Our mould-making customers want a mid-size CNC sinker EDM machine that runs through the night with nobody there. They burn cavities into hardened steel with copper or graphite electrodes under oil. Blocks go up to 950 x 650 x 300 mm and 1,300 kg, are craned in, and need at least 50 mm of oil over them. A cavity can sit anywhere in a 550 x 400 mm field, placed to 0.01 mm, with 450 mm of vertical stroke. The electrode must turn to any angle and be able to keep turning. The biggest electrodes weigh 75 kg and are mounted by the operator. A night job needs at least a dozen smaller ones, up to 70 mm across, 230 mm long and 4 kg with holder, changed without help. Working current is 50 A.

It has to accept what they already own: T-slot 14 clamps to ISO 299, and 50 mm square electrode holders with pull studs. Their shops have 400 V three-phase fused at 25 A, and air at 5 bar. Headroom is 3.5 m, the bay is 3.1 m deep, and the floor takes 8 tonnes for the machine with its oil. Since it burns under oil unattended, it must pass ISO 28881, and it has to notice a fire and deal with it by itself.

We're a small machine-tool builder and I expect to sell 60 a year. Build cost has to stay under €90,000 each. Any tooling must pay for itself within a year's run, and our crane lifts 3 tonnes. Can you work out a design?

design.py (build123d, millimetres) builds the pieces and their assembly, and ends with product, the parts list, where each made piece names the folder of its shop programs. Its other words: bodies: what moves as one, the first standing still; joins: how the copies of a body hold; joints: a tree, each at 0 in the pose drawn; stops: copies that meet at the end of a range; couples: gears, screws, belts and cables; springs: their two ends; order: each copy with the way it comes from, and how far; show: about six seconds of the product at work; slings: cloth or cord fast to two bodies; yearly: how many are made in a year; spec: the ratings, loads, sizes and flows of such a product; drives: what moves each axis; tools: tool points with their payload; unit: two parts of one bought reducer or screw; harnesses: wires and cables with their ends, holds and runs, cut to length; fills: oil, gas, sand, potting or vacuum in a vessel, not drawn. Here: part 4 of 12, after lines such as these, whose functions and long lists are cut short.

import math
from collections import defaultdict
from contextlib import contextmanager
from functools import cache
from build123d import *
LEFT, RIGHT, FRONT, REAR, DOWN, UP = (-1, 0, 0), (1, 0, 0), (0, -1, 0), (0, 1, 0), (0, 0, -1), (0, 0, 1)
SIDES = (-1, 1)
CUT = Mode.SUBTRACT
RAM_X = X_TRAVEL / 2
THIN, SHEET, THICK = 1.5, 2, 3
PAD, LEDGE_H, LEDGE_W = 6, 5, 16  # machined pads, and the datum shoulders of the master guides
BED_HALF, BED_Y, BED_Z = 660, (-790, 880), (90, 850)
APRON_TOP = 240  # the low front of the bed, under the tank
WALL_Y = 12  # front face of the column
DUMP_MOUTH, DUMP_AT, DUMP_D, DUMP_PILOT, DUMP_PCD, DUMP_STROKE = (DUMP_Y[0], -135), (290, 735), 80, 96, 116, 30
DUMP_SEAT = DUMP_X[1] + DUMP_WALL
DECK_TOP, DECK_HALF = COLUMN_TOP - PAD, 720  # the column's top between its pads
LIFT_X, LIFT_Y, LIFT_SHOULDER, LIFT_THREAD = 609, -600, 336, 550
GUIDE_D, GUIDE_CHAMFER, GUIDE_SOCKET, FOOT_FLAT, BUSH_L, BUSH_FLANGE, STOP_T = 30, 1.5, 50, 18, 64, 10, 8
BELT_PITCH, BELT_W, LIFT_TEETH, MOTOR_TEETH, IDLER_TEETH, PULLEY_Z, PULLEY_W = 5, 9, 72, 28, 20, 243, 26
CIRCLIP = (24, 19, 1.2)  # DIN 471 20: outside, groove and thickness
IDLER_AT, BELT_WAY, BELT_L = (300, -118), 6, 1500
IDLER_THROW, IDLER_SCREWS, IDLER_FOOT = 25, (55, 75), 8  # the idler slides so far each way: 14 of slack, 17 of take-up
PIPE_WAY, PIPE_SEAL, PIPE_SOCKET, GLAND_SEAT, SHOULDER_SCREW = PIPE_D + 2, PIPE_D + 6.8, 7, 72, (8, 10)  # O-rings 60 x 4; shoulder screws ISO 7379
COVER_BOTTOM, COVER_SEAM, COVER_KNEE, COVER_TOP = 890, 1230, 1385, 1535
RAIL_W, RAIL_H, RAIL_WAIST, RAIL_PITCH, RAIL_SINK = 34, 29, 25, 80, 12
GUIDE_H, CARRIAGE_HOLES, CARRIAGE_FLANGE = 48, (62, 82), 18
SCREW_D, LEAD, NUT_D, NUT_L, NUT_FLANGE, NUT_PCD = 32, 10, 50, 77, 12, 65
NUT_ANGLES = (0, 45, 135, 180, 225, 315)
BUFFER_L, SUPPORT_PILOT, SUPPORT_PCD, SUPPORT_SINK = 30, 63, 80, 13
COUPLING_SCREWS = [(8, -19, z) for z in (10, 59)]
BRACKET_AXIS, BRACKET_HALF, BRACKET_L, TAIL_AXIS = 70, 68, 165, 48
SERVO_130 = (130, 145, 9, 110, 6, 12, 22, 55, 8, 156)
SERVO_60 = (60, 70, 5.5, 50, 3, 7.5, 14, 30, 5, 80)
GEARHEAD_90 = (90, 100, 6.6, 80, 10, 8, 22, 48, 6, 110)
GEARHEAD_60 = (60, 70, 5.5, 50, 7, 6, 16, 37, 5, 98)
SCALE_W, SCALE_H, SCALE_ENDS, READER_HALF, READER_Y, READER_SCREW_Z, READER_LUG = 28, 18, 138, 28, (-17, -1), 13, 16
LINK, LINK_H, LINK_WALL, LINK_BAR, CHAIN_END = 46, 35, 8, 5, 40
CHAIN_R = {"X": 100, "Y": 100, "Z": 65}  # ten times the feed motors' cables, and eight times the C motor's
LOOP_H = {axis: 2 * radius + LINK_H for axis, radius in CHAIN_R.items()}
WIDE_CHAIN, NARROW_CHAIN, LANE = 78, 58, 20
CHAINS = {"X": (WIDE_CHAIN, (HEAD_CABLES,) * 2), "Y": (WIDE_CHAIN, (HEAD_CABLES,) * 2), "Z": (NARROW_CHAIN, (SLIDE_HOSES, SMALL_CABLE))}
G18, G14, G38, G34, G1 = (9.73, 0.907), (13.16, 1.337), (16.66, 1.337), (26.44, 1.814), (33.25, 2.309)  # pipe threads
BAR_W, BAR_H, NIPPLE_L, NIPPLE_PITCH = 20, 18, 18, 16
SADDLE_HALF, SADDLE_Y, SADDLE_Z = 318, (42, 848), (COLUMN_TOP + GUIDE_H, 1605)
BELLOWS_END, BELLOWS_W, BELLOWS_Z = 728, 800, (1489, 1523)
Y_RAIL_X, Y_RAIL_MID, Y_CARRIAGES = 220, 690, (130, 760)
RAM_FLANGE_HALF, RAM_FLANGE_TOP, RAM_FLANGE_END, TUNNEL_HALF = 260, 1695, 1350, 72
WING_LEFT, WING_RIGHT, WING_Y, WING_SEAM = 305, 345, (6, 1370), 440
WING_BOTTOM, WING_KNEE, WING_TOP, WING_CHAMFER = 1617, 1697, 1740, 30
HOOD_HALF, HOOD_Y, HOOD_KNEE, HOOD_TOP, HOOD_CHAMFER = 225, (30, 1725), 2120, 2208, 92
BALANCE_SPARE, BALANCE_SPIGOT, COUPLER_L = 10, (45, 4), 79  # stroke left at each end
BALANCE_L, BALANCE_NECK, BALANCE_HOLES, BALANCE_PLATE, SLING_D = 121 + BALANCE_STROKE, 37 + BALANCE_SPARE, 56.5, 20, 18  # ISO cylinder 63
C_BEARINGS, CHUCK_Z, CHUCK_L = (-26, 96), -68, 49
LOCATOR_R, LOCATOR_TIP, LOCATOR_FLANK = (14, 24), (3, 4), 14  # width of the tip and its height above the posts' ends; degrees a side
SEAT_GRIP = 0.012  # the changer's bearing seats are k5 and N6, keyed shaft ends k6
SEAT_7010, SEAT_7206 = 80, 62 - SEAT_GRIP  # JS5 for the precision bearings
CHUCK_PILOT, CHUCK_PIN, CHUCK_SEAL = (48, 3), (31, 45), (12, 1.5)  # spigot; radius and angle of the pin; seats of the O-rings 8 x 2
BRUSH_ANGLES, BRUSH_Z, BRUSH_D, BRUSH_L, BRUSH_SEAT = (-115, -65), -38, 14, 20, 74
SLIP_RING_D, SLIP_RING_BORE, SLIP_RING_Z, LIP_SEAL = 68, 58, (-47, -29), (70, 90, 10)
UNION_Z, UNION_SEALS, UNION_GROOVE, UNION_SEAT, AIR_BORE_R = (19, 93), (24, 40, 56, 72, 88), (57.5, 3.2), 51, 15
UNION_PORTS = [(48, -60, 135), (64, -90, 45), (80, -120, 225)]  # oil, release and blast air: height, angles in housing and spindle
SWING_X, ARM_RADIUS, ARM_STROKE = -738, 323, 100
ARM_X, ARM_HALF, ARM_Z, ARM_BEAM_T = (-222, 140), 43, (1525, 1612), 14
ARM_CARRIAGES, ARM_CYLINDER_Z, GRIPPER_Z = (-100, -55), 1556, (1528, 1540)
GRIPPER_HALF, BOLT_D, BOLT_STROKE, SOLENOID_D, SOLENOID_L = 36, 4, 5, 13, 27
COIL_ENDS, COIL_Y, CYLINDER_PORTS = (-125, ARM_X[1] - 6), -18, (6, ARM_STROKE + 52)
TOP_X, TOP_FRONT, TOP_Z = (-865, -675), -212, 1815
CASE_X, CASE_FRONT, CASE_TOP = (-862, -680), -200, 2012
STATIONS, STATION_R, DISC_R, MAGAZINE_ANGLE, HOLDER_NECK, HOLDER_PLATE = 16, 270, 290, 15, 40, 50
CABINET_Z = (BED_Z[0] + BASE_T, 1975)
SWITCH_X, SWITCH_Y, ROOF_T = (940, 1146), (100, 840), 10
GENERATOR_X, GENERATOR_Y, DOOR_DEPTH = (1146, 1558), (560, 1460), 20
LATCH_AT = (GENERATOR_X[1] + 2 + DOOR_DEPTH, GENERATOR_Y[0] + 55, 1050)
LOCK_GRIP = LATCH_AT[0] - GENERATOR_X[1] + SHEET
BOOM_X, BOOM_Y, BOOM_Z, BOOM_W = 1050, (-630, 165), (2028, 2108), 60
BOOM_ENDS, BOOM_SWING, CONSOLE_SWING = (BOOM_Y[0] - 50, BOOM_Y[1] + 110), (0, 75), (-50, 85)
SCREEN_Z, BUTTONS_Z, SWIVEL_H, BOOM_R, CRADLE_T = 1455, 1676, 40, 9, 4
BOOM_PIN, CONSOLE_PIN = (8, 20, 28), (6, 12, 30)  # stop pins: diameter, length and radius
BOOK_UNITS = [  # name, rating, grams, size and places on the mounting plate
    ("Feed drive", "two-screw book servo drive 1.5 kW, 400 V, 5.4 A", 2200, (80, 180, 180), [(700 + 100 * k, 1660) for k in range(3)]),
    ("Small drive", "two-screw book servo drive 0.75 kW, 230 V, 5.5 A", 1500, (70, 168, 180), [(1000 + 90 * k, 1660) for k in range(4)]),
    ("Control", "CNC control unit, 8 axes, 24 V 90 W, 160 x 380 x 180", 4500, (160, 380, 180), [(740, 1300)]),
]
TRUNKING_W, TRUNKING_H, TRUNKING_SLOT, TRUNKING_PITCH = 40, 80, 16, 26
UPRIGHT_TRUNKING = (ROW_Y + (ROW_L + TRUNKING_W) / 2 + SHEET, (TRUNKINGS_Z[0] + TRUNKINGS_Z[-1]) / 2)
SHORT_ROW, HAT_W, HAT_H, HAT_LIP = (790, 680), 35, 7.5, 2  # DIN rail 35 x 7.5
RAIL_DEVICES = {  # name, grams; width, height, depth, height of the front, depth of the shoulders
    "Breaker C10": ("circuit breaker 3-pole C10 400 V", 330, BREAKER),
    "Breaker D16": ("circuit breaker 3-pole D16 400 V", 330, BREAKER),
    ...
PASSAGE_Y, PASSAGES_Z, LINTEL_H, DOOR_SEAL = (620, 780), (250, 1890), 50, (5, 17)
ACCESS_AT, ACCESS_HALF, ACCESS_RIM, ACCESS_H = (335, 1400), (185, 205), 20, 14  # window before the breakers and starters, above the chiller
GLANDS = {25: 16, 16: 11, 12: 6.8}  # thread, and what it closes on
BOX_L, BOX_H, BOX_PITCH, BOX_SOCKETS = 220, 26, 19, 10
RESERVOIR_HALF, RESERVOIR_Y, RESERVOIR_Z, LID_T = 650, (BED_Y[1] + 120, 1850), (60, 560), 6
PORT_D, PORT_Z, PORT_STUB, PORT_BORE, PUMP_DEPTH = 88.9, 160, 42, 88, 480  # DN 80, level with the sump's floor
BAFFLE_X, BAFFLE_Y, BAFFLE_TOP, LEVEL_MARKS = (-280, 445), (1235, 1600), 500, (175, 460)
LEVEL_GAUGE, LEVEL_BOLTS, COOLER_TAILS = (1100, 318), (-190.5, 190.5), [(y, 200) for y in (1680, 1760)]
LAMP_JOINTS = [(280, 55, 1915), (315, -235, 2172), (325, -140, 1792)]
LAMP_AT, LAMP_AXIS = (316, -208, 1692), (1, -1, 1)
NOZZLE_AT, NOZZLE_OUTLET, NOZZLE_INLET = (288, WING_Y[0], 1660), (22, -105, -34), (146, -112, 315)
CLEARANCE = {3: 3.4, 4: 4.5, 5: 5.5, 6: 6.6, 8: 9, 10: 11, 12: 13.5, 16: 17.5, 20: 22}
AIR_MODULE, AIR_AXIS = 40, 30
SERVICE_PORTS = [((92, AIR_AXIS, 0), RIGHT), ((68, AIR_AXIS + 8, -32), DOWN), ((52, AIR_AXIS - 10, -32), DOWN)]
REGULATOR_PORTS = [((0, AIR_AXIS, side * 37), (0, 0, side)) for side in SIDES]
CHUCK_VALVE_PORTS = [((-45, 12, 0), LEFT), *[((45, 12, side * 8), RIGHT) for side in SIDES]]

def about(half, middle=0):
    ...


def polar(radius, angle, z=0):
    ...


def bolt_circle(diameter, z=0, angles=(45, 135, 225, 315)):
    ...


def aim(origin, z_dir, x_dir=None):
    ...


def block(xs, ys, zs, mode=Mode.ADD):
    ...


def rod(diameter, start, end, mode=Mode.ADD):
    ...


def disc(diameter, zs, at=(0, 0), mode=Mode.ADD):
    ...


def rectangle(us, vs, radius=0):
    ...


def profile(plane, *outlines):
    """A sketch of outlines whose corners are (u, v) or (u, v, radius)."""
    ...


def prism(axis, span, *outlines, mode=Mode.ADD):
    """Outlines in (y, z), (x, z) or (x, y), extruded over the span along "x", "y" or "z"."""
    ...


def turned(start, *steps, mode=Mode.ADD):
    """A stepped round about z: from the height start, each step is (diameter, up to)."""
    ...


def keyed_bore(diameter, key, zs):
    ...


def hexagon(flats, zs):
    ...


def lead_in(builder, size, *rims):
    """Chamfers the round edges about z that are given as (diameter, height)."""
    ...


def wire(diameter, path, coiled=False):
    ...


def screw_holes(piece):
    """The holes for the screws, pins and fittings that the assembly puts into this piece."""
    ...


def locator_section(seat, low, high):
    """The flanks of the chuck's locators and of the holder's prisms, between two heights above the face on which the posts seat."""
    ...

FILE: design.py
@cache
def make_lock_nut(outside, bore, width):
    with BuildPart() as nut:
        turned(0, (outside - 8, 1.5), (outside, width))
        disc(bore, (0, width), mode=CUT)
        with PolarLocations(outside / 2, 4):
            Box(5, 5, 2 * width, mode=CUT)
    return nut.part


def rail_section(width, height, waist, play=0):
    w, n = width / 2 + play, waist / 2 + play
    half = [(w, 0), (w, 0.45 * height), (n, 0.58 * height), (n, 0.68 * height), (w, 0.8 * height), (w, height + play)]
    return [(side * y, z) for side in SIDES for y, z in half[::side]]


def rail_holes(length, pitch):
    return [pitch / 2 - length / 2 + k * pitch for k in range(length // pitch)]


@cache
def make_rail(length):
    with BuildPart() as rail:
        prism("x", about(length / 2), rail_section(RAIL_W, RAIL_H, RAIL_WAIST))
        with Locations(*[(x, 0, RAIL_H) for x in rail_holes(length, RAIL_PITCH)]):
            CounterBoreHole(4.5, 7, RAIL_SINK)
    return rail.part


@cache
def make_carriage():
    with BuildPart() as carriage:
        block(about(40), about(34), (7.5, GUIDE_H))
        block(about(40), about(50), (GUIDE_H - CARRIAGE_FLANGE, GUIDE_H))
        block(about(56), about(33), (7.5, GUIDE_H - 2))
        block((56, 68), about(5), about(5, GUIDE_H - 10))  # swivel elbow of the oil line
        prism("x", about(56), rail_section(RAIL_W, RAIL_H, RAIL_WAIST, 0.03), mode=CUT)
        with Locations((0, 0, GUIDE_H)), GridLocations(*CARRIAGE_HOLES, 2, 2):
            Hole(4.25)
    return carriage.part


def scale_holes(measures):
    return [(side * (measures + SCALE_ENDS - 23) / 2, SCALE_W / 2 + 3, SCALE_H) for side in SIDES]


@cache
def make_scale(measures):
    half = (measures + SCALE_ENDS) / 2
    with BuildPart() as case:
        prism("x", about(half), [(0, 0), (SCALE_W, 0), (SCALE_W, SCALE_H, 3), (0, SCALE_H)])
        block(about(half - 25), (0, 18), about(1.5, SCALE_H / 2), CUT)
        with Locations(*scale_holes(measures)):
            Hole(CLEARANCE[4] / 2)
    return case.part


def make_reading_head():
    with BuildPart() as head:
        block(about(READER_HALF), READER_Y, (3, 21))
        block(about(15), (READER_Y[1], 14), about(1.2, SCALE_H / 2))
        screw_holes("Reading head")
    return head.part


@cache
def make_limit_switch(reach):
    with BuildPart() as switch:
        turned(-reach, (10.5, 1 - reach), (12, 8), (10, 12))
        hexagon(17, (0, 4))
    return switch.part


def make_energy_chain(axis, links, return_links):
    """Its bend begins at x = 0, and both runs lie toward -x."""
    width, radius, loop = CHAINS[axis][0], CHAIN_R[axis], LOOP_H[axis]
    middle, bent = loop / 2, round(math.pi * radius / LINK)
    with BuildPart() as chain:
        for height, wide, mode in ((LINK_H, width + 2 * LINK_WALL, Mode.ADD), (LINK_H - 2 * LINK_BAR, width, CUT)):
            with BuildSketch(Plane.XZ):
                with Locations((0, middle)):
                    Circle(radius + height / 2)
                    Circle(radius - height / 2, mode=CUT)
                    Rectangle(loop, 2 * loop, align=(Align.MAX, Align.CENTER), mode=CUT)
                for side, count in zip(SIDES, (links, return_links)):
                    with Locations((0, middle + side * radius)):
                        Rectangle(count * LINK, height, align=(Align.MAX, Align.CENTER))
            extrude(amount=wide / 2, both=True, mode=mode)
        straight = [Pos(-LINK * (k + 0.5), 0, middle + side * radius) for side, count in zip(SIDES, (links, return_links)) for k in range(count)]
        with Locations(*straight, *[Pos(0, 0, middle) * Rot(0, 180 * (k + 0.5) / bent, 0) * Pos(0, 0, radius) for k in range(bent)]):
            Box(LINK / 2, width, LINK_H + 6, mode=CUT)  # between the cross bars
    return chain.part


def make_chain_bracket(axis, hand):
    """An end link with a clamp across it for what the chain carries."""
    width, lanes = CHAINS[axis]
    with BuildPart() as bracket:
        block((-CHAIN_END, 0), about(width / 2 + LINK_WALL), (0, LINK_H))
        block((12 - CHAIN_END, 0), about(width / 2), (LINK_BAR, LINK_H), CUT)
        for side, diameter in zip(SIDES[::hand], lanes):
            rod(diameter, (-CHAIN_END, side * LANE, LINK_H / 2), (0, side * LANE, LINK_H / 2), CUT)
            disc(CLEARANCE[5], (0, LINK_BAR), (-14, side * (width / 2 - 9)), CUT)
    return bracket.part


def nipples(count):
    return [(k - (count - 1) / 2) * NIPPLE_PITCH for k in range(count)]


def bar_screws(counts):
    return [(side * (max(counts) + 1) * NIPPLE_PITCH / 2, 0, BAR_H) for side in SIDES]


@cache
def make_distributor(counts, inlet=0):
    """A bar with a row of metering units or push-in fittings on each side; inlet is the length of a stub behind it."""
    with BuildPart() as bar:
        block(about((max(counts) + 2) * NIPPLE_PITCH / 2), about(BAR_W / 2), (0, BAR_H))
        for side, count in zip(SIDES, counts):
            for x in nipples(count):
                for diameter, length in ((13, NIPPLE_L - 6), (10, NIPPLE_L)):
                    rod(diameter, (x, 0, BAR_H / 2), (x, side * (BAR_W / 2 + length), BAR_H / 2))
        if inlet:
            block(about(5), about(5), (-inlet, 0))
        with Locations(*bar_screws(counts)):
            Hole(CLEARANCE[5] / 2)
    return bar.part


def make_lube_pump():
    with BuildPart() as pump:
        prism("z", (0, 130), rectangle(about(88), (2, 125), 15))  # tank
        block(about(90), (0, 125), (130, 154))
        block(about(107.5), (0, 6), (130, 154))
        prism("z", (154, 250), rectangle((-85, 40), (8, 117), 8))  # motor and timer
        block((55, 85), (48, 76), (154, 184))
        rod(12, (85, 62, 170), (93, 62, 170))
        disc(36, (154, 170), (64, 100))  # filler
        screw_holes("Lube pump")
    return pump.part


@cache
def make_tie_mount():
    with BuildPart() as mount:
        disc(6, (-8, 0))
        prism("z", (0, 8), rectangle(about(8), about(4), 2))
        block(about(4), about(4), (2.5, 6), CUT)
    return mount.part


def make_flush_tee():
    with BuildPart() as tee:
        turned(-8, (6, 0), (12, WING_TOP - RAM_FLANGE_TOP - 10))
        block((-22, 10), about(9), (0, 26))
        for x in (-14, 2):
            rod(14, (x, -20, 17), (x, 0, 17))
        rod(17, (10, 0, 17), (28, 0, 17))  # the solenoid of the spindle's branch
    return tee.part


@cache
def make_fitting(size, length, tail, ways):
    """A male stud with a hose tail or push-in socket toward each of the ways."""
    hub, bore = Vector(0, 0, size[0]), 0.65 * min(size[0], 1.25 * tail)
    with BuildPart() as body:
        turned(-length, (size[0], 0), (max(size[0], tail) + 2, 1.6 * size[0] + 2))
        hexagon(round(1.15 * size[0] + 3), (0, 0.3 * size[0]))
        for way in ways:
            rod(tail, hub, hub + Vector(way) * (size[0] + tail / 2))
        for way in ways:
            rod(bore - 1, hub, hub + Vector(way) * (size[0] + tail / 2), CUT)
        disc(bore, (-length, size[0] + bore / 2), mode=CUT)
    return body.part


def make_ejector():
    with BuildPart() as ejector:
        turned(-45, (20, -16), (G34[0], 0))
        block(about(17), about(17), (0, 75))
        for z in (18, 38, 62):
            rod(14, (0, 0, z), (30, 0, z))
        turned(-45, (12, 0), (6, 44), (2.5, 66), mode=CUT)  # diffuser, throat and jet
        for z in (18, 38, 62):
            rod(5, (0, 0, z), (30, 0, z), CUT)
    return ejector.part


@cache
def make_cartridge_valve():
    with BuildPart() as valve:
        turned(-60, (25.95, -16), (33, 0), (19, 14), (46, 70), (22, 82))
        hexagon(38, (0, 12))
        block((20, 42), about(14), (28, 56))  # socket
        disc(20, (-60, -26), mode=CUT)
        rod(17, (0, -14, -36), (0, 14, -36), CUT)
    return valve.part


@cache
def make_filter_gauge():
    with BuildPart() as gauge:
        disc(G14[0], (-10, 0))
        hexagon(17, (0, 24))
        rod(63, (0, -10, 50), (0, 18, 50))
        rod(57, (0, 16, 50), (0, 18, 50), CUT)
    return gauge.part


def make_level_gauge():
    with BuildPart() as gauge:
        prism("z", (0, 22), rectangle(about(LEVEL_BOLTS[1] + 16), about(17.5), 12))
        prism("z", (18, 22), rectangle(about(LEVEL_BOLTS[1] - 22), about(8), 6), mode=CUT)
        for z in LEVEL_MARKS:
            block(about(0.5, z - LEVEL_GAUGE[1]), about(17.5), (21.5, 22), CUT)
        for x in LEVEL_BOLTS:
            disc(16, (-21, 0), (x, 0))
            disc(5, (-21, 8), (x, 0), CUT)
    return gauge.part


@cache
def make_fire_nozzle():
    drop = COVER_KNEE + 1 - DECK_TOP
    with BuildPart() as nozzle:
        block(about(20), (3, 38), (0, 18))
        block(about(12), (3, WALL_Y - 1), (drop, 0))
        block(about(12), (1, WALL_Y - THICK - 0.5), (drop - 9, drop - 1.5))  # its lip looks out under the fascia
        block(about(12), (3, WALL_Y - THICK - 0.5), (drop - 2, drop))
        block(about(3), (4.5, 7), (drop - 7, 8), CUT)
        prism("z", (drop - 7, drop - 4), [(-3, 7), (-11, 1), (11, 1), (3, 7)], mode=CUT)  # a level fan of 105 degrees, forward over the whole bath
        screw_holes("Fire nozzle")
    return nozzle.part


def make_arm_rail():
    with BuildPart() as rail:
        prism("x", about(100), rail_section(15, 10, 12.6))
        with Locations(*[(x, 0, 10) for x in rail_holes(200, 40)]):
            CounterBoreHole(1.75, 3, 4.5)
    return rail.part


@cache
def make_arm_carriage():
    with BuildPart() as carriage:
        block(about(21), about(16), (4, 16))
        prism("x", about(21), rail_section(15, 10, 12.6, 0.03), mode=CUT)
        screw_holes("Arm carriage")
    return carriage.part


@cache
def make_ball_screw(thread, tail=20, key=0):
    """A keyed end is k6, and has a groove for the circlip under its pulley."""
    end = [-96, (20, -94.3), (CIRCLIP[1], -93), (20 + SEAT_GRIP, -65)] if key else [-95, (20, -65)]
    with BuildPart() as screw:
        turned(*end, (25, 0), (SCREW_D, thread), (25, thread + tail))
        if key:
            block(about(key / 2), (0, 10 + 0.4 * key), (-91, -69))
    return screw.part


@cache
def make_circlip():
    outside, bore, thickness = CIRCLIP
    with BuildPart() as clip:
        with BuildSketch():
            Circle(outside / 2)
            with Locations(*[(side * 3, -11.5) for side in SIDES]):
                Circle(2.2)
                Circle(1, mode=CUT)
            Circle(bore / 2, mode=CUT)
            Rectangle(2, outside, align=(Align.CENTER, Align.MAX), mode=CUT)
        extrude(amount=thickness)
    return clip.part


@cache
def make_shoulder_screw():
    diameter, length = SHOULDER_SCREW
    with BuildPart() as screw:
        turned(-11, (6, 0), (diameter, length), (13, length + 5.5))
        with BuildSketch(Plane.XY.offset(length + 5.5)):
            RegularPolygon(2, 6, major_radius=False)
        extrude(amount=-3.3, mode=CUT)
    return screw.part


@cache
def make_ball_nut():
    with BuildPart() as nut:
        turned(-NUT_FLANGE, (80, 0), (NUT_D, NUT_L - NUT_FLANGE))
        block(about(41), about(31), about(NUT_L), Mode.INTERSECT)
        block(about(5), (31, 41), (1 - NUT_FLANGE, -1))  # swivel elbow of the oil line, or grease nipple
        disc(SCREW_D + 0.1, about(NUT_L), mode=CUT)
        with Locations(*bolt_circle(NUT_PCD, 0, NUT_ANGLES)):
            Hole(4.5, NUT_FLANGE)
    return nut.part


@cache
def make_fixed_support():
    with BuildPart() as support:
        turned(-59, (98, -32), (63, -2))
        block(about(39.5), about(39.5), (-60, 0), Mode.INTERSECT)
        disc(38.1, (-60, 0), mode=CUT)
        for x, y, _ in bolt_circle(80):
            disc(9, (-59, -32), (x, y), CUT)
            disc(15, (-59, SUPPORT_SINK - 59), (x, y), CUT)
    return support.part


@cache
def make_tail_support():
    with BuildPart() as support:
        block(about(53), (-TAIL_AXIS, 22), about(15))
        block(about(32), (-TAIL_AXIS, 32), about(15))
        disc(52.06, about(15), mode=CUT)
        for side in SIDES:
            rod(11, (side * 42.5, -TAIL_AXIS, 0), (side * 42.5, 22, 0), CUT)
    return support.part


@cache
def make_coupling():
    with BuildPart() as coupling:
        turned(0, (55, 27), *[(diameter, 30 + 3 * k) for k, diameter in enumerate((42, 54, 42, 54, 42))], (55, 69))
        turned(27, (34, 42), (20, 69), mode=CUT)
        keyed_bore(SERVO_130[6], SERVO_130[8], (0, 27))
        for x, y, z in COUPLING_SCREWS:
            block(about(0.5), (-28, 0), about(10, z), CUT)
            for diameter, start in ((6, -28), (CLEARANCE[6], 0), (11, x)):
                rod(diameter, (start, y, z), (28, y, z), CUT)
    return coupling.part


def square_flange(sizes, length):
    square, circle, hole, spigot, spigot_h, flange, *_ = sizes
    prism("z", (-length, 0), rectangle(about(square / 2), about(square / 2), 0.06 * square))
    disc(spigot, (0, spigot_h))
    for x, y, _ in bolt_circle(circle):
        disc(hole, (-flange, 0), (x, y), CUT)
        block((x - math.copysign(hole, x), 2 * x), (y - math.copysign(hole, y), 2 * y), (-length, -flange), CUT)


def servo_socket(square):
    """The middle and half the size of the angled socket for a motor's single cable."""
    half = 16 if square > 100 else 12
    return Vector(0, square / 2 + half, -0.6 * square), half


@cache
def make_servo(sizes):
    square, shaft, length = sizes[0], sizes[6], sizes[9]
    with BuildPart() as motor:
        square_flange(sizes, length - 0.2 * square)
        block(about(0.35 * square), about(0.35 * square), (-length, 0.2 * square - length))  # encoder
        middle, half = servo_socket(square)
        block(*[about(half, at) for at in middle])
        disc(shaft + 0.2, (-0.8 * length, sizes[4]), mode=CUT)
    return motor.part


@cache
def make_keyed_shaft(diameter, length, key, inside):
    with BuildPart() as shaft:
        disc(diameter + SEAT_GRIP, (-inside, length))
        block(about(key / 2), (0, diameter / 2 + 0.4 * key), (0.35 * length, 0.9 * length))
    return shaft.part


def make_servo_shaft(sizes):
    return make_keyed_shaft(*sizes[6:9], 0.75 * sizes[9])


def make_gearhead_shaft(sizes):
    return make_keyed_shaft(*sizes[6:9], sizes[9] - 36)


def gearhead(sizes, piece):
    shaft, length = sizes[6], sizes[9]
    with BuildPart() as housing:
        square_flange(sizes, length - 20)
        block(about(SERVO_60[0] / 2), about(SERVO_60[0] / 2), (-length, 20 - length))
        turned(-length, (SERVO_60[3], 4 - length), (31, 36 - length), (shaft + 0.2, sizes[4]), mode=CUT)  # servo 60 input
        screw_holes(piece)
    return housing.part


def make_c_gearhead():
    return gearhead(GEARHEAD_90, "C gearhead")


def make_swing_gearhead():
    return gearhead(GEARHEAD_60, "Swing gearhead")


@cache
def make_gearhead_hub():
    with BuildPart() as hub:
        disc(30.8, (5, 35.5))
        keyed_bore(SERVO_60[6], SERVO_60[8], (5, 32))
    return hub.part


def make_index_motor():
    with BuildPart() as motor:
        prism("z", (0, 78), rectangle(about(45), about(45), 8))
        block((-15, 45), (-175, -45), (9, 69))
        disc(SEAT_7206 - 0.02, (-4, 0))  # its spigot enters the bore of the magazine's bearings
        disc(16.2, (-4, 70), mode=CUT)
        screw_holes("Index motor")
    return motor.part


def belt_radius(teeth):
    return (teeth * BELT_PITCH / math.pi - 1.14) / 2


@cache
def make_pulley(teeth, bore, key, hub=0):
    """Flanged or, with a hub that stops on its shaft's shoulder, plain."""
    outside = 2 * belt_radius(teeth)
    with BuildPart() as pulley:
        with BuildSketch():
            Circle(outside / 2)
            with PolarLocations(outside / 2 - 0.6, teeth):  # HTD 5M grooves, 2.1 deep
                Circle(1.5, mode=CUT)
        extrude(amount=PULLEY_W)
        if hub:
            disc(36, (PULLEY_W, PULLEY_W + hub))
        else:
            for z in (0, PULLEY_W - 1.5):
                disc(outside + 7, (z, z + 1.5))
        keyed_bore(bore, key, (0, PULLEY_W + hub))
    return pulley.part


@cache
def make_lift_belt():
    wheels = [(Vector(at), belt_radius(teeth)) for at, teeth in (((0, 0), MOTOR_TEETH), (IDLER_AT, IDLER_TEETH), ((LIFT_X, 0), LIFT_TEETH))]
    spans = list(zip(wheels, wheels[1:] + wheels[:1]))
    outward = [(b - a).normalized().rotate(Axis.Z, -math.degrees(math.acos((p - q) / (b - a).length))) for (a, p), (b, q) in spans]
    with BuildPart() as belt:
        with BuildSketch():
            for grow, mode in ((2, Mode.ADD), (0, CUT)):
                with BuildLine():
                    for k, ((a, p), (b, q)) in enumerate(spans):
                        run = Line(a + outward[k] * (p + grow), b + outward[k] * (q + grow))
                        TangentArc(run @ 1, b + outward[(k + 1) % 3] * (q + grow), tangent=run % 1)
                make_face(mode=mode)
        extrude(amount=BELT_W)
    return belt.part


@cache
def make_idler_hub():
    sole, top, (near, far) = APRON_TOP - BELT_WAY, PULLEY_Z + PULLEY_W, IDLER_SCREWS
    with BuildPart() as hub:
        with BuildSketch(Plane.XY.offset(sole)):
            SlotCenterPoint((0, (far + IDLER_THROW) / 2), (0, 0), 28)
            SlotCenterPoint((0, (near + far) / 2), (0, far + IDLER_THROW), CLEARANCE[8], mode=CUT)
        extrude(amount=IDLER_FOOT)
        turned(sole, (24, PULLEY_Z - 0.1), (18.95, top + 0.1), (24, top + 3))
    return hub.part


def make_dump_valve():
    """Its flange lies on the bed's side; the poppet's stem reaches across the sump."""
    with BuildPart() as valve:
        turned(-60, (30, -12), (DUMP_PILOT - 0.1, 0), (DUMP_PCD + 18, 10), (70, 120))
        disc(12.1, (-60, DUMP_STROKE + 20), mode=CUT)
        screw_holes("Drain valve")
    return valve.part


def make_dump_poppet():
    seat = DUMP_SEAT - BED_HALF
    with BuildPart() as poppet:
        revolve(profile(Plane.XZ, [(0, seat - 5.5), (DUMP_D / 2 - 5, seat - 5.5), (DUMP_D / 2 + 5, seat + 4.5), (DUMP_D / 2 + 5, seat + 10), (6, seat + 10), (6, 20), (0, 20)]), Axis.Z)
    return poppet.part


@cache
def make_drain_cock():
    with BuildPart() as cock:
        turned(-12, (22, 0), (27, 34), (19, 58))
        hexagon(27, (0, 8))
        rod(12, (0, 0, 21), (20, 0, 21))
        block((20, 23), about(20), (15, 27))
    return cock.part


def make_leak_pump():
    with BuildPart() as pump:
        turned(-10, (G14[0], 0), (17, 8), (32, 52))
        rod(10, (0, 0, 16), (26, 0, 16))
        screw_holes("Leak pump")
    return pump.part


def make_port_nipple():
    with BuildPart() as nipple:
        turned(-22, (PORT_BORE - 0.1, 0), (100, 10), (PORT_D, PORT_STUB))
        disc(PORT_D - 10, (-22, PORT_STUB), mode=CUT)
    return nipple.part


def make_port_hose():
    """Its hump lets the bed be levelled 10 up or down."""
    half = (RESERVOIR_Y[0] - BED_Y[1]) / 2 - 12
    inside = [(PORT_D / 2, -half), (PORT_D / 2, -14), (PORT_D / 2 + 12, -4), (PORT_D / 2 + 12, 4), (PORT_D / 2, 14), (PORT_D / 2, half)]
    with BuildPart() as hose:
        revolve(profile(Plane.XZ, inside + [(r + 5, z) for r, z in inside[::-1]]), Axis.Z)
        for side in SIDES:  # band clamps
            revolve(profile(Plane.XZ, rectangle((PORT_D / 2 + 4, PORT_D / 2 + 6), about(9, side * (half - 14)))), Axis.Z)
    return hose.part


def make_flush_solenoid():
    with BuildPart() as valve:
        add(make_fitting(*FITTINGS["Push-in elbow"][2:]))
        turned(17, (12, 20), (22, 52))
        screw_holes("Flush solenoid")
    return valve.part


@cache
def make_guide_bush():
    with BuildPart() as bush:
        turned(-BUSH_FLANGE, (74, 0), (45, BUSH_L - BUSH_FLANGE))
        disc(GUIDE_D, about(BUSH_L), mode=CUT)
        screw_holes("Guide bush")
    return bush.part


def make_balance_cylinder():
    with BuildPart() as cylinder:
        for zs, half in (((-38, 0), 37.5), ((38 - BALANCE_L, -38), 35), ((-BALANCE_L, 38 - BALANCE_L), 37.5)):
            prism("z", zs, rectangle(about(half), about(half), 8))
        disc(BALANCE_SPIGOT[0], (0, BALANCE_SPIGOT[1]))
        disc(45, (-BALANCE_L - 20, -BALANCE_L))
        disc(20.2, (-BALANCE_L - 20, -45), mode=CUT)
        screw_holes("Balance cylinder")
    return cylinder.part


def make_balance_rod():
    """It ends in a floating coupler, which gives 2 sideways and 4 degrees."""
    tip = -BALANCE_L - BALANCE_NECK
    seat = tip - COUPLER_L
    with BuildPart() as piston:
        turned(seat - 30, (16, seat), (22, seat + 12), (45, seat + 42), (27, tip - 8), (20, -46 - BALANCE_SPARE))
        hexagon(24, (tip - 8, tip))  # lock nut
    return piston.part


def make_arm_cylinder():
    with BuildPart() as cylinder:
        turned(-12, (16, 0), (20, 12), (17.3, ARM_STROKE + 46), (20, ARM_STROKE + 58), (16, ARM_STROKE + 74))
        for side, z in zip(SIDES, CYLINDER_PORTS):  # throttle elbows
            block(about(4.5), (0, side * 24), about(4.5, z))
        disc(6.2, (10, ARM_STROKE + 74), mode=CUT)
    return cylinder.part


def make_arm_cylinder_rod():
    with BuildPart() as piston:
        disc(6, (10, ARM_STROKE + 96))
    return piston.part


def push_in_ports(ports, diameter):
    for mouth, way in ports:
        rod(diameter, Vector(mouth) - Vector(way) * 14, mouth)
        rod(diameter - 7, Vector(mouth) - Vector(way) * 10, mouth, CUT)


def make_air_service_unit():
    """Dump valve, filter regulator, pressure switch and branch in a row."""
    dump, regulator, switch, branch = modules = [(k - 1.5) * AIR_MODULE for k in range(4)]
    face = AIR_AXIS + AIR_MODULE / 2
    with BuildPart() as service:
        block(about(70), (0, 10), (-15, 42))  # bracket
        rod(30, (dump, AIR_AXIS, 0), (branch, AIR_AXIS, 0))
        prism("z", about(AIR_MODULE / 2), *[rectangle(about(AIR_MODULE / 2 - 0.5, x), about(AIR_MODULE / 2, AIR_AXIS), 4) for x in modules])
        for diameter, zs in ((16, (-45, 0)), (32, (0, 38))):  # silencer and lockable knob
            disc(diameter, zs, (dump, AIR_AXIS))
        for diameter, zs in ((12, (-118, -102)), (36, (-102, 0)), (30, (0, 34)), (34, (34, 60))):  # drain, bowl, spring dome and knob
            disc(diameter, zs, (regulator, AIR_AXIS))
        rod(38, (regulator, face, 0), (regulator, face + 20, 0))  # gauge
        block(about(15, switch), (face, face + 28), about(15))
        push_in_ports([((dump - 32, AIR_AXIS, 0), LEFT), *SERVICE_PORTS], 13)
        screw_holes("Air service unit")
    return service.part


def make_balance_regulator():
    with BuildPart() as regulator:
        block(about(25), (0, 4), about(42))  # bracket
        prism("y", (4, 62), rectangle(about(25), about(25), 6))
        for diameter, start, end in ((28, 62, 95), (8, 95, 104), (36, 104, 120)):  # spring dome, spindle and knob
            rod(diameter, (0, start, 0), (0, end, 0))
        push_in_ports(REGULATOR_PORTS, 13)
        screw_holes("Balance regulator")
    return regulator.part


def make_chuck_valves():
    with BuildPart() as valves:
        block(about(35), (0, 22), about(16))
        for side in SIDES:  # release and blast
            prism("y", (22, 52), rectangle(about(21), about(7.5, side * 8), 2))
        push_in_ports(CHUCK_VALVE_PORTS, 11)
        screw_holes("Chuck valves")
    return valves.part


def make_arm_valve():
    with BuildPart() as valve:
        block(about(28), about(14), (0, 18))
        prism("x", (28, 66), rectangle(about(11), (1, 17), 2))  # solenoid
        for x, side in ((-8, -1), (8, -1), (0, 1)):
            rod(10, (x, 0, 9), (x, side * 24, 9))
        screw_holes("Arm valve")
    return valve.part


def make_gripper_solenoid():
    nose = HOLDER_NECK / 2 + 4 - GRIPPER_HALF
    with BuildPart() as solenoid:
        turned(nose, (8, 0), (SOLENOID_D, SOLENOID_L))
        disc(BOLT_D + 0.1, (nose, 12.1 + BOLT_STROKE), mode=CUT)
    return solenoid.part


def make_gripper_bolt():
    tip = HOLDER_NECK / 2 - BOLT_STROKE - GRIPPER_HALF + 0.5
    with BuildPart() as bolt:
        disc(BOLT_D, (tip, 12))
        lead_in(bolt, 1, (BOLT_D, tip))
    return bolt.part


def make_coiled_line():
    (start, end), turns, sag, hang = COIL_ENDS, 11.5, 38, 28
    points = []
    for angle in range(30, round(360 * turns), 30):
        t, (y, z, _) = angle / (360 * turns), polar(COIL_Y, angle)
        points.append((start + (end - start) * t, y, ARM_Z[0] - hang - sag * math.sin(math.pi * t) + z))
    tails = [[(x, y, z - drop) for drop in (0, hang / 2)] for x, y, z in ((start, COIL_Y, GRIPPER_Z[0]), (end, -COIL_Y, ARM_Z[0]))]
    with BuildPart() as line:
        with BuildLine() as path:
            Spline(*tails[0], *points, *tails[1][::-1], tangents=(DOWN, UP))
        wire(8, path.wire(), coiled=True)
    return line.part


def way_bellows(length, piece):
    crest, folds, depth = sum(BELLOWS_Z) / 2, 16, 27
    step = (length - 2 * THICK) / (2 * folds)
    ridges = [(THICK + k * step, crest - k % 2 * depth) for k in range(2 * folds + 1)]
    cloth = math.hypot(step, depth) / step
    with BuildPart() as bellows:
        prism("y", about(BELLOWS_W / 2), ridges + [(x, z - cloth) for x, z in ridges[::-1]])
        for xs in ((0, THICK), (length - THICK, length)):
            block(xs, about(BELLOWS_W / 2), BELLOWS_Z)
        screw_holes(piece)
    return bellows.part


def make_bellows_left():
    return way_bellows(BELLOWS_END + RAM_X - SADDLE_HALF, "Bellows left")


@cache
def make_rail_bellows():
    """Folded, between a front carriage and the ram's front end, which draws it out over the rail."""
    length = Y_CARRIAGES[0] - 56 - WING_Y[0] - THICK
    pleats = [(y, 45 - 4 * (k % 2)) for k in range(21) for y in [2 + k * (length - 4) / 20]]
    with BuildPart() as bellows:
        prism("z", (0.5, 37), [(side * x, y) for side in SIDES for y, x in [(0, 45), *pleats, (length, 45)][::side]])
        prism("z", (0, 36), [(side * (x - 1.5), y) for side in SIDES for y, x in pleats[::side]], mode=CUT)
        block(about(RAIL_W / 2 + 1), (2, length), (0, RAIL_H + 1), CUT)
        block(about(RAIL_W / 2 + LEDGE_W + 1), (2, length), (0, LEDGE_H + 1), CUT)
        block(about(62), (0, 2), (0, 2))
        for side in SIDES:  # it is screwed on by the lug that lies inboard
            block((side * 46, side * 62), (0, 16), (0, 2))
            disc(CLEARANCE[5], (0, 2), (side * 54, 9), CUT)
    return bellows.part


def make_bellows_right():
    return way_bellows(BELLOWS_END - RAM_X - SADDLE_HALF, "Bellows right")


@cache
def make_levelling_jack():
    with BuildPart() as jack:
        prism("z", (0, 62), rectangle(about(34), about(34), 4))
        disc(30, (62, BED_Z[0] + 36))
        with BuildSketch(Plane.XY.offset(BED_Z[0])):
            RegularPolygon(23, 6, major_radius=False)
        extrude(amount=-15)
    return jack.part


@cache
def make_round(start, *steps):
    """Plain round parts: feet, pillars, rods, glands, floats and caps."""
    with BuildPart() as part:
        turned(start, *steps)
    return part.part


@cache
def make_pillar():
    with BuildPart() as pillar:
        with BuildSketch():
            RegularPolygon(6.5, 6, major_radius=False)
        extrude(amount=CASE_TOP - THIN - TOP_Z)
        disc(8, (-14, 0))
        screw_holes("Pillar")
    return pillar.part

def make_chuck():
    with BuildPart(mode=Mode.PRIVATE) as locator:  # four of them centre and index the holder
        prism("x", LOCATOR_R, locator_section(-CHUCK_L, LOCATOR_TIP[1], 10))
    with BuildPart() as chuck:
        turned(-36, (87, -10), (94, 0), (CHUCK_PILOT[0] - 0.01, CHUCK_PILOT[1] - 0.05))
        prism("z", (-39, -33), rectangle(about(37), about(37), 5))
        rod(5.99, polar(*CHUCK_PIN), polar(*CHUCK_PIN, 5.5))  # index pin
        for x, y, _ in bolt_circle(57):  # height posts
            disc(13, (-CHUCK_L, -39), (x, y))
        with PolarLocations(0, 4):
            add(locator.part)
        turned(-39, (20, -10), (8, CHUCK_PILOT[1]), mode=CUT)
        for (_, _, angle), depth in zip(UNION_PORTS[1:], (12, 39)):  # to the piston, and onto the locators
            rod(4, polar(AIR_BORE_R, angle, CHUCK_PILOT[1]), polar(AIR_BORE_R, angle, -depth), CUT)
        screw_holes("Chuck")
    return chuck.part


@cache
def make_brush_holder():
    with BuildPart() as holder:
        turned(-11, (16, 0), (20, 4))
        block(about(10), about(0.8), (2, 4), CUT)
    return holder.part


@cache
def make_brush():
    with BuildPart() as brush:
        disc(BRUSH_D - 0.1, (-2, BRUSH_L))
        rod(SLIP_RING_D, (-BRUSH_D, 0, -SLIP_RING_D / 2), (BRUSH_D, 0, -SLIP_RING_D / 2), CUT)
    return brush.part


@cache
def make_quick_coupler():
    elbow, way = Vector(72, 0, 0), Vector(0, -0.7, -0.7)
    with BuildPart() as coupler:
        rod(16, (-12, 0, 0), (62, 0, 0))
        rod(22, (0, 0, 0), (40, 0, 0))
        rod(19, (44, 0, 0), (52, 0, 0))
        with Locations(aim(elbow, way, RIGHT)):
            Box(20, 20, 20)
        rod(14, elbow, elbow + way * 40)
        rod(20, elbow + way * 20, elbow + way * 42)
        rod(22, elbow + way * 42, elbow + way * 66)
    return coupler.part


@cache
def make_gauge():
    with BuildPart() as gauge:
        turned(-42, (13, -26), (50, 0), (56, 6))
        disc(48, (2, 6), mode=CUT)
        turned(2, (2, 3), (6, 4.5))
        prism("z", (3, 4), [(-14, -14), (6, 4), (4, 6)])  # pointer
    return gauge.part


@cache
def make_gauge_dial():
    with BuildPart() as dial:
        disc(48, (2, 3))
        disc(2, (2, 3), mode=CUT)
        with Locations((0, 0, 3)), PolarLocations(20, 11, -45, 297):
            Box(4, 0.6, 0.6, mode=CUT)
    return dial.part


@cache
@cache
def make_flush_valve():
    with BuildPart() as valve:
        block(about(17), about(25), (-42, -SHEET))
        for side in SIDES:
            disc(14, (-56, -42), (0, side * 14))
        disc(22, (-SHEET, 10))
        disc(8.1, (-30, 10), mode=CUT)
    return valve.part


@cache
def make_flush_knob():
    with BuildPart() as knob:
        turned(-30, (8, 11), (24, 18), (46, 34))
        with Locations((0, 0, 26)), PolarLocations(27, 8):
            Cylinder(6, 16, mode=CUT)
        disc(24, (32, 34), mode=CUT)
    return knob.part


def make_flame_sensor_left():
    with BuildPart() as sensor:
        prism("z", (0, 12), rectangle(about(45), about(42), 8))
        prism("z", (7, 12), rectangle(about(20), about(28), 19), mode=CUT)
        screw_holes("Flame sensor left")
    return sensor.part


def make_flame_sensor_right():
    with BuildPart() as sensor:
        prism("z", (0, 72), [(0, 0), (0, -4), (48, -32, 4), (132, -32, 4), (132, 0)])
        screw_holes("Flame sensor right")
    return sensor.part


def make_sensor_window():
    with BuildPart() as window:
        prism("z", (0, 2), rectangle(about(11), about(20), 8))
    return window.part


def make_fire_bottle():
    with BuildPart() as bottle:
        revolve(profile(Plane.XZ, [(0, 0), (70, 0, 15), (70, 400, 50), (15, 400), (15, 440), (0, 440)]), Axis.Z)
        rod(16, (0, 0, 425), (0, -30, 425))
        rod(26, (0, 0, 423), (0, 45, 423))  # solenoid
        for z in (80, 300):  # wall bracket
            disc(144, about(15, z))
            block((60, 85), about(25), about(15, z))
            block((80, 85), about(100), about(15, z))
        screw_holes("Fire bottle")
    return bottle.part


def make_lamp_base():
    x, y, z = LAMP_JOINTS[0]
    with BuildPart() as base:
        block((HOOD_HALF, HOOD_HALF + 5), (y - 15, y + 32), (z - 125, z - 35))
        block((HOOD_HALF, x + 25), (y - 15, y + 32), (z - 90, z - 35))
        disc(20, (z - 35, z), (x + 12, y))
        rod(40, (x, y, z), (x + 24, y, z))
        screw_holes("Lamp base")
    return base.part


def lamp_arm(start, end, side):
    a, b, across = Vector(start), Vector(end), Vector(side, 0, 0)
    with BuildPart() as arm:
        rod(17, a + across * 11, b + across * 11)
        for pivot in (a, b):
            rod(40, pivot, pivot + across * 22)
    return arm.part


def make_lamp_upper_arm():
    return lamp_arm(*LAMP_JOINTS[:2], -1)


def make_lamp_forearm():
    return lamp_arm(*LAMP_JOINTS[1:], 1)


def make_lamp_head():
    wrist, middle = Vector(LAMP_JOINTS[2]), Plane(LAMP_AT, z_dir=LAMP_AXIS)
    with BuildPart() as head:
        with BuildSketch(middle):
            RegularPolygon(62, 8)
            with PolarLocations(60, 8):
                Circle(5)
        extrude(amount=58, both=True)
        with Locations(middle):
            Cylinder(54, 128)
        rod(40, wrist, wrist - (22, 0, 0))
        rod(16, wrist - (11, 0, 0), LAMP_AT)
    return head.part


def make_nozzle_valve():
    with BuildPart() as valve:
        block((-22, 22), (-5, 0), about(9))
        rod(13, (0, 0, 0), (0, -95, 0))
        block((-12, 34), (-118, -92), about(13))
        disc(16, (NOZZLE_OUTLET[2], 0), NOZZLE_OUTLET[:2])
        rod(10, NOZZLE_OUTLET, Vector(NOZZLE_OUTLET) + (0, 0, 14), CUT)
        rod(30, (-12, -105, -4), (-22, -105, -4))
        with BuildLine() as pipe:
            FilletPolyline((30, -105, 0), (105, -75, 0), NOZZLE_INLET, radius=20)
        wire(12, pipe.wire())
        rod(18, pipe.wire() @ 0.86, pipe.wire() @ 0.97)
        screw_holes("Nozzle valve")
    return valve.part


def make_nozzle_hose():
    """A chain of ball joints that hangs in a loop and ends, pointing up, in a bent nozzle."""
    bends, links = [(0, 0, -18), (4, -12, -55), (16, -42, -72), (44, -60, -36), (68, -34, 44), (72, -16, 124), (72, -24, 204)], 28
    with BuildPart() as hose:
        with BuildLine(mode=Mode.PRIVATE) as path:
            Spline(*bends, tangents=(DOWN, UP))
        joints = [path.wire() @ (k / links) for k in range(links + 1)]
        turned(-22, (13, 0), (10, 12))
        for a, b in zip(joints, joints[1:]):
            with Locations(aim((a + b) / 2, b - a)):
                Cone(8, 5, 1.3 * (b - a).length)
        with BuildLine() as nozzle:
            FilletPolyline(*[joints[-1] + step for step in ((0, 0, -4), (8, -4, 75), (-10, -6, 92))], radius=10)
        wire(7, nozzle.wire())
    return hose.part


@cache
def make_panel_button(thread, bezel, height):
    with BuildPart() as button:
        prism("z", (0, height), rectangle(about(bezel[0] / 2), about(bezel[1] / 2), 2))
        disc(thread, (-28, 0))
    return button.part


def make_lamp_block():
    """Six lit legend tiles."""
    with BuildPart() as tiles:
        add(make_panel_button(16, (44, 48), 2))
        with Locations((0, 0, 2)), GridLocations(21.5, 15.5, 2, 3):
            Box(20, 14, 2)
    return tiles.part


def make_stop_button():
    with BuildPart() as button:
        turned(-47, (22, 0), (52, 1), (29.5, 11))
        disc(18.2, (-5, 11), mode=CUT)
    return button.part


def make_stop_mushroom():
    with BuildPart() as head:
        revolve(profile(Plane.XZ, [(0, 0), (9, 0), (9, 16), (20, 16), (20, 30, 7), (0, 30)]), Axis.Z)
    return head.part


def make_main_switch():
    with BuildPart() as switch:
        prism("z", (0, 6), rectangle(about(32), about(32), 4))
        disc(22, (-50, 0))
        disc(8.1, (-20, 6), mode=CUT)
    return switch.part


def make_main_switch_handle():
    with BuildPart() as handle:
        turned(-20, (8, 6.1), (46, 16))
        prism("z", (16, 36), rectangle(about(30), about(7), 5))
    return handle.part


def make_screen():
    with BuildPart() as screen:
        prism("y", (-10, 0), rectangle(about(262), about(166), 14))
        block(about(235), (0, 45), about(145))
        block(about(232.5), (-10, -8), about(140.5, -8), CUT)
        screw_holes("Screen")
    return screen.part


def make_screen_glass():
    with BuildPart() as glass:
        block(about(231), (-9.5, -8), about(139, -8))
    return glass.part


def make_pendant():
    with BuildPart() as pendant:
        prism("y", (-34, 0), rectangle(about(47), (-259, -5), 10))
    return pendant.part


def make_pendant_keys():
    with BuildPart() as keys:
        block(about(40), (-34.3, -34), (-250, -14))
        for z in (-24, -40, -56):
            for x in (0, 15, 30):
                block(about(5.5, x), (-36, -34), about(5.5, z))
        block(about(27), (-35, -34), (-108, -74))
        for x, z in [*[(x, z) for x in range(-30, 31, 15) for z in (-125, -143, -163)], *[(x, z) for x in (-26, 0, 26) for z in (-190, -213, -236)]]:
            block(about(6, x), (-36, -34), about(6, z))
    return keys.part


def stop_track(pin, swing, zs):
    """The curved groove in which a swivel's stop pin runs."""
    with BuildSketch(Plane.XY.offset(zs[0])) as track:
        SlotArc(CenterArc((0, 0), pin[2], swing[0], swing[1] - swing[0]), pin[0] + 0.1)
    extrude(track.sketch, zs[1] - zs[0], dir=UP, mode=CUT)


def make_swivel_base():
    top = SWIVEL_H - 12
    with BuildPart() as base:
        turned(0, (110, 8), (70, top))
        turned(0, (48.2, 5.1), (40.1, top), mode=CUT)
        stop_track(BOOM_PIN, BOOM_SWING, (top - 5.5, top))
        screw_holes("Boom swivel base")
    return base.part


def make_swivel_head():
    top = BOOM_Z[0] - CABINET_Z[1] - ROOF_T
    with BuildPart() as head:
        turned(1, (48, 5), (40, SWIVEL_H - 12), (70, top - 8))
        block(about(BOOM_W / 2), about(75), (top - 8, top))
        disc(30, (0, top), mode=CUT)
        disc(BOOM_PIN[0], (SWIVEL_H - 12, top), (BOOM_PIN[2], 0), CUT)
        screw_holes("Boom swivel head")
    return head.part


def make_post_swivel():
    with BuildPart() as swivel:
        block(about(BOOM_W / 2 + 8), about(52), (-8, 0))
        turned(21 - SWIVEL_H, (56, -15), (50, -8))
        disc(CONSOLE_PIN[0], (-8, 0), (CONSOLE_PIN[2], 0), CUT)
        disc(30, (-SWIVEL_H, 0), mode=CUT)
        screw_holes("Post swivel")
    return swivel.part


def make_post_socket():
    with BuildPart() as socket:
        disc(70, (-SWIVEL_H, -8))
        turned(-SWIVEL_H, (60, 20 - SWIVEL_H), (56.2, -15), (50.1, 0), mode=CUT)
        stop_track(CONSOLE_PIN, [-end for end in CONSOLE_SWING[::-1]], (-12.5, -8))
        screw_holes("Post socket")
    return socket.part


def make_signal_lamp():
    with BuildPart() as lamp:
        prism("y", (0, 40), rectangle((195, 348), (64, 126), 5))
        screw_holes("Signal lamp")
    return lamp.part


@cache
def make_hinge_leaf():
    with BuildPart() as leaf:
        turned(-40, (12, 0), (7, 38))
        block((-35, 0), (-9, -5), (-40, -10))
    return leaf.part


@cache
def make_hinge_flag():
    with BuildPart() as flag:
        disc(12, (0, 40))
        block((0, 22), (-8.5, -5), (0.5, 40))
        block((8, 22), (-9, -5), (0.5, 40))
        disc(7.1, (0, 38.5), mode=CUT)
    return flag.part


def make_door_lock():
    with BuildPart() as lock:
        turned(0.1 - LOCK_GRIP, (22, 0), (28, 5))
        turned(-40, (12.1, -4), (15, 5), mode=CUT)
    return lock.part


def make_access_frame():
    with BuildPart() as frame:
        prism("z", (0, 4), rectangle(*[about(half + ACCESS_RIM) for half in ACCESS_HALF], 6))
        prism("z", (0, ACCESS_H), rectangle(*[about(half + 6) for half in ACCESS_HALF], 8))
        prism("z", (0, ACCESS_H), rectangle(*map(about, ACCESS_HALF), 6), mode=CUT)
        for side in SIDES:
            block(about(7, ACCESS_HALF[0] + 13), about(10, side * 150), (0, ACCESS_H + 9))
        rod(4, *[(ACCESS_HALF[0] + 13, y, ACCESS_H + 3) for y in about(150)])
        screw_holes("Access frame")
    return frame.part


def make_access_door():
    pin = [(ACCESS_HALF[0] + 13, y, ACCESS_H + 3) for y in about(139.9)]
    with BuildPart() as door:
        prism("z", (ACCESS_H, ACCESS_H + 4), rectangle(*[about(half + 6) for half in ACCESS_HALF], 8))
        block((ACCESS_HALF[0], pin[0][0]), about(139.9), (ACCESS_H, ACCESS_H + 4))
        rod(10, *pin)
        rod(4.2, *pin, CUT)
        disc(22, (ACCESS_H - 8, ACCESS_H + 10), (18 - ACCESS_HALF[0], 0))  # lock
    return door.part


def make_bath_sensor():
    with BuildPart() as sensor:
        turned(-36, (12, 0), (18, 6))
        rod(14, (0, 0, 6), (12, 0, 12))
        screw_holes("Flame sensor bath")
    return sensor.part


def make_door_lock_knob():
    with BuildPart() as knob:
        turned(-LOCK_GRIP, (12, -4), (5, 4))
        block(about(1), about(5.5), (-4, 4))  # sunk in the case, where only the key turns it
        block(about(4), about(4), (-LOCK_GRIP - 3.5, -LOCK_GRIP))
        screw_holes("Door lock knob")
    return knob.part


def make_door_lock_cam():
    zs = (-LOCK_GRIP - 4, -LOCK_GRIP)
    with BuildPart() as cam:
        block((-45, 10), about(9), zs)
        prism("x", (-45, -15), *[[(side * 9, zs[1]), (side * 2, zs[1]), (side * 9, zs[0] + 1)] for side in SIDES], mode=CUT)  # ramps that draw the door in
        block(about(4), about(4), zs, CUT)
    return cam.part


@cache
def make_filter_fan(piece, blade_angle):
    with BuildPart() as fan:
        prism("z", (0, 25), rectangle(about(127.5), about(127.5), 6))
        block(about(111.5), about(111.5), (-30, 0))
        disc(150, (-107, 0))
        disc(142, (-107, 18), mode=CUT)
        disc(56, (-100, -60))
        with Locations((0, 0, -80)), PolarLocations(48, 5):
            Box(48, 36, 2, rotation=(blade_angle, 0, 0))
        with Locations((0, 0, 25)), GridLocations(1, 22, 1, 9):
            Box(200, 12, 16, mode=CUT)
        for side in SIDES:  # spring catches
            block((side * 106, side * 112), about(42), (-30, -1), CUT)
            prism("y", about(40), [(side * x, z) for x, z in ((109.5, 0), (111.5, 0), (111.5, -SHEET), (112.6, -SHEET), (111.5, -12), (109.5, -12))])
        screw_holes(piece)
    return fan.part


@cache
def make_book_unit(piece):
    """Drives and the control: a case on a back plate with a lug above and below."""
    width, height, depth = next(row[3] for row in BOOK_UNITS if row[0] == piece)
    with BuildPart() as unit:
        block((0, depth), about(width / 2), about(height / 2 - 14))
        block((0, 4), about(width / 2), about(height / 2))
        with Locations((28, 0, 0)), GridLocations(1, width / 8, 1, 7):  # air ways between the fins
            Box(44, width / 14, height, mode=CUT)
        for side in SIDES:  # power and signal sockets
            block((depth - 6, depth), about(width / 8, side * width / 5), (-0.35 * height, 0.2 * height), CUT)
        screw_holes(piece)
    return unit.part


@cache
def make_din_rail(length):
    half = [(12.5, 1), (12.5, HAT_H), (HAT_W / 2, HAT_H), (HAT_W / 2, HAT_H - 1), (13.5, HAT_H - 1), (13.5, 0)]
    with BuildPart() as hat:
        prism("x", about(length / 2), half + [(-y, z) for y, z in half[::-1]])
        for x in about(length / 2 - 40):
            disc(CLEARANCE[5], (0, 1), (x, 0), CUT)
    return hat.part


@cache
def make_rail_device(piece):
    width, height, depth, front, shoulder = RAIL_DEVICES[piece][2]
    half = [(HAT_W / 2 + 0.1, HAT_H), (HAT_W / 2 + 0.1, HAT_H - 1), (HAT_W / 2 - 0.5, HAT_H - 1), (HAT_W / 2 + 0.1, HAT_LIP), (height / 2, HAT_LIP),
            (height / 2, shoulder), (front / 2, shoulder), (front / 2, depth)]
    with BuildPart() as device:
        prism("x", about(width / 2), half + [(-y, z) for y, z in half[::-1]])
        if piece.startswith("Breaker"):
            prism("x", about(width / 2 - 3), [(-8, depth), (4, depth + 9), (9, depth + 7), (4, depth)])  # toggle
        elif width > 20:
            block(about(width / 2 - 8), about(front / 4), (depth - 1, depth), CUT)  # label field
        if PORTS[f"{piece}-1"]:
            screw_holes(piece)
    return device.part


@cache
def make_trunking(slots, branches=()):
    half = slots * TRUNKING_PITCH / 2
    with BuildPart() as duct:
        block(about(half), about(TRUNKING_W / 2), (0, TRUNKING_H))
        block(about(half), about(TRUNKING_W / 2 + 0.5), (TRUNKING_H - 3, TRUNKING_H))  # bead for the cover
        block(about(half), about(TRUNKING_W / 2 - THIN), (SHEET, TRUNKING_H), CUT)
        with Locations((0, 0, TRUNKING_H / 2 + 10)), GridLocations(TRUNKING_PITCH, 1, slots, 1):
            Box(TRUNKING_SLOT, 2 * TRUNKING_W, TRUNKING_H, mode=CUT)
        for z in branches:  # fingers broken out
            block(about(TRUNKING_PITCH, z - UPRIGHT_TRUNKING[1]), (0, TRUNKING_W), (10, TRUNKING_H), CUT)
        for x in about(half - 40):
            disc(CLEARANCE[5], (0, SHEET), (x, 0), CUT)
    return duct.part


@cache
def make_trunking_cover(slots):
    y = TRUNKING_W / 2
    half = [(y + 0.5, 0), (y + 0.5, -3), (y, -3), (y + 0.7, -5), (y + 1.7, -5), (y + 1.7, THIN)]
    with BuildPart() as cover:
        prism("x", about(slots * TRUNKING_PITCH / 2), half + [(-u, z) for u, z in half[::-1]])
    return cover.part


def make_gland(size):
    with BuildPart() as gland:
        turned(-8, (size, 0), (size + 2, 18))
        fillet(gland.edges().group_by(Axis.Z)[-1], 3)
        hexagon(size + 4, (0, 4))
        disc(GLANDS[size], (-8, 18), mode=CUT)
        disc(size - 4, (-8, 4), mode=CUT)
    return gland.part


@cache
def make_edge_grommet():
    with BuildPart() as grommet:
        for xs, grow, mode in (((-2, 0), 5, Mode.ADD), ((0, SHEET), 0.05, Mode.ADD), ((SHEET, SHEET + 2), 5, Mode.ADD), ((-2, SHEET + 2), -2, CUT)):
            prism("x", xs, rectangle((PASSAGE_Y[0] - grow, PASSAGE_Y[1] + grow), about(50 + grow), 20 + grow), mode=mode)
    return grommet.part


def make_door_seal():
    with BuildPart() as seal:
        for inset, mode in zip(DOOR_SEAL, (Mode.ADD, CUT)):
            prism("x", (GENERATOR_X[1] - THIN, LATCH_AT[0] - SHEET),
                  rectangle((GENERATOR_Y[0] + inset, GENERATOR_Y[1] - inset), (CABINET_Z[0] + inset, CABINET_Z[1] - inset)), mode=mode)
    return seal.part


def make_switch_block():
    with BuildPart() as contacts:
        block(about(30), about(32), (-80, -25))
        disc(22, (-50, -25), mode=CUT)
        screw_holes("Main switch block")
    return contacts.part


def box_sockets():
    return [(k - (BOX_SOCKETS - 1) / 2) * BOX_PITCH for k in range(BOX_SOCKETS)]
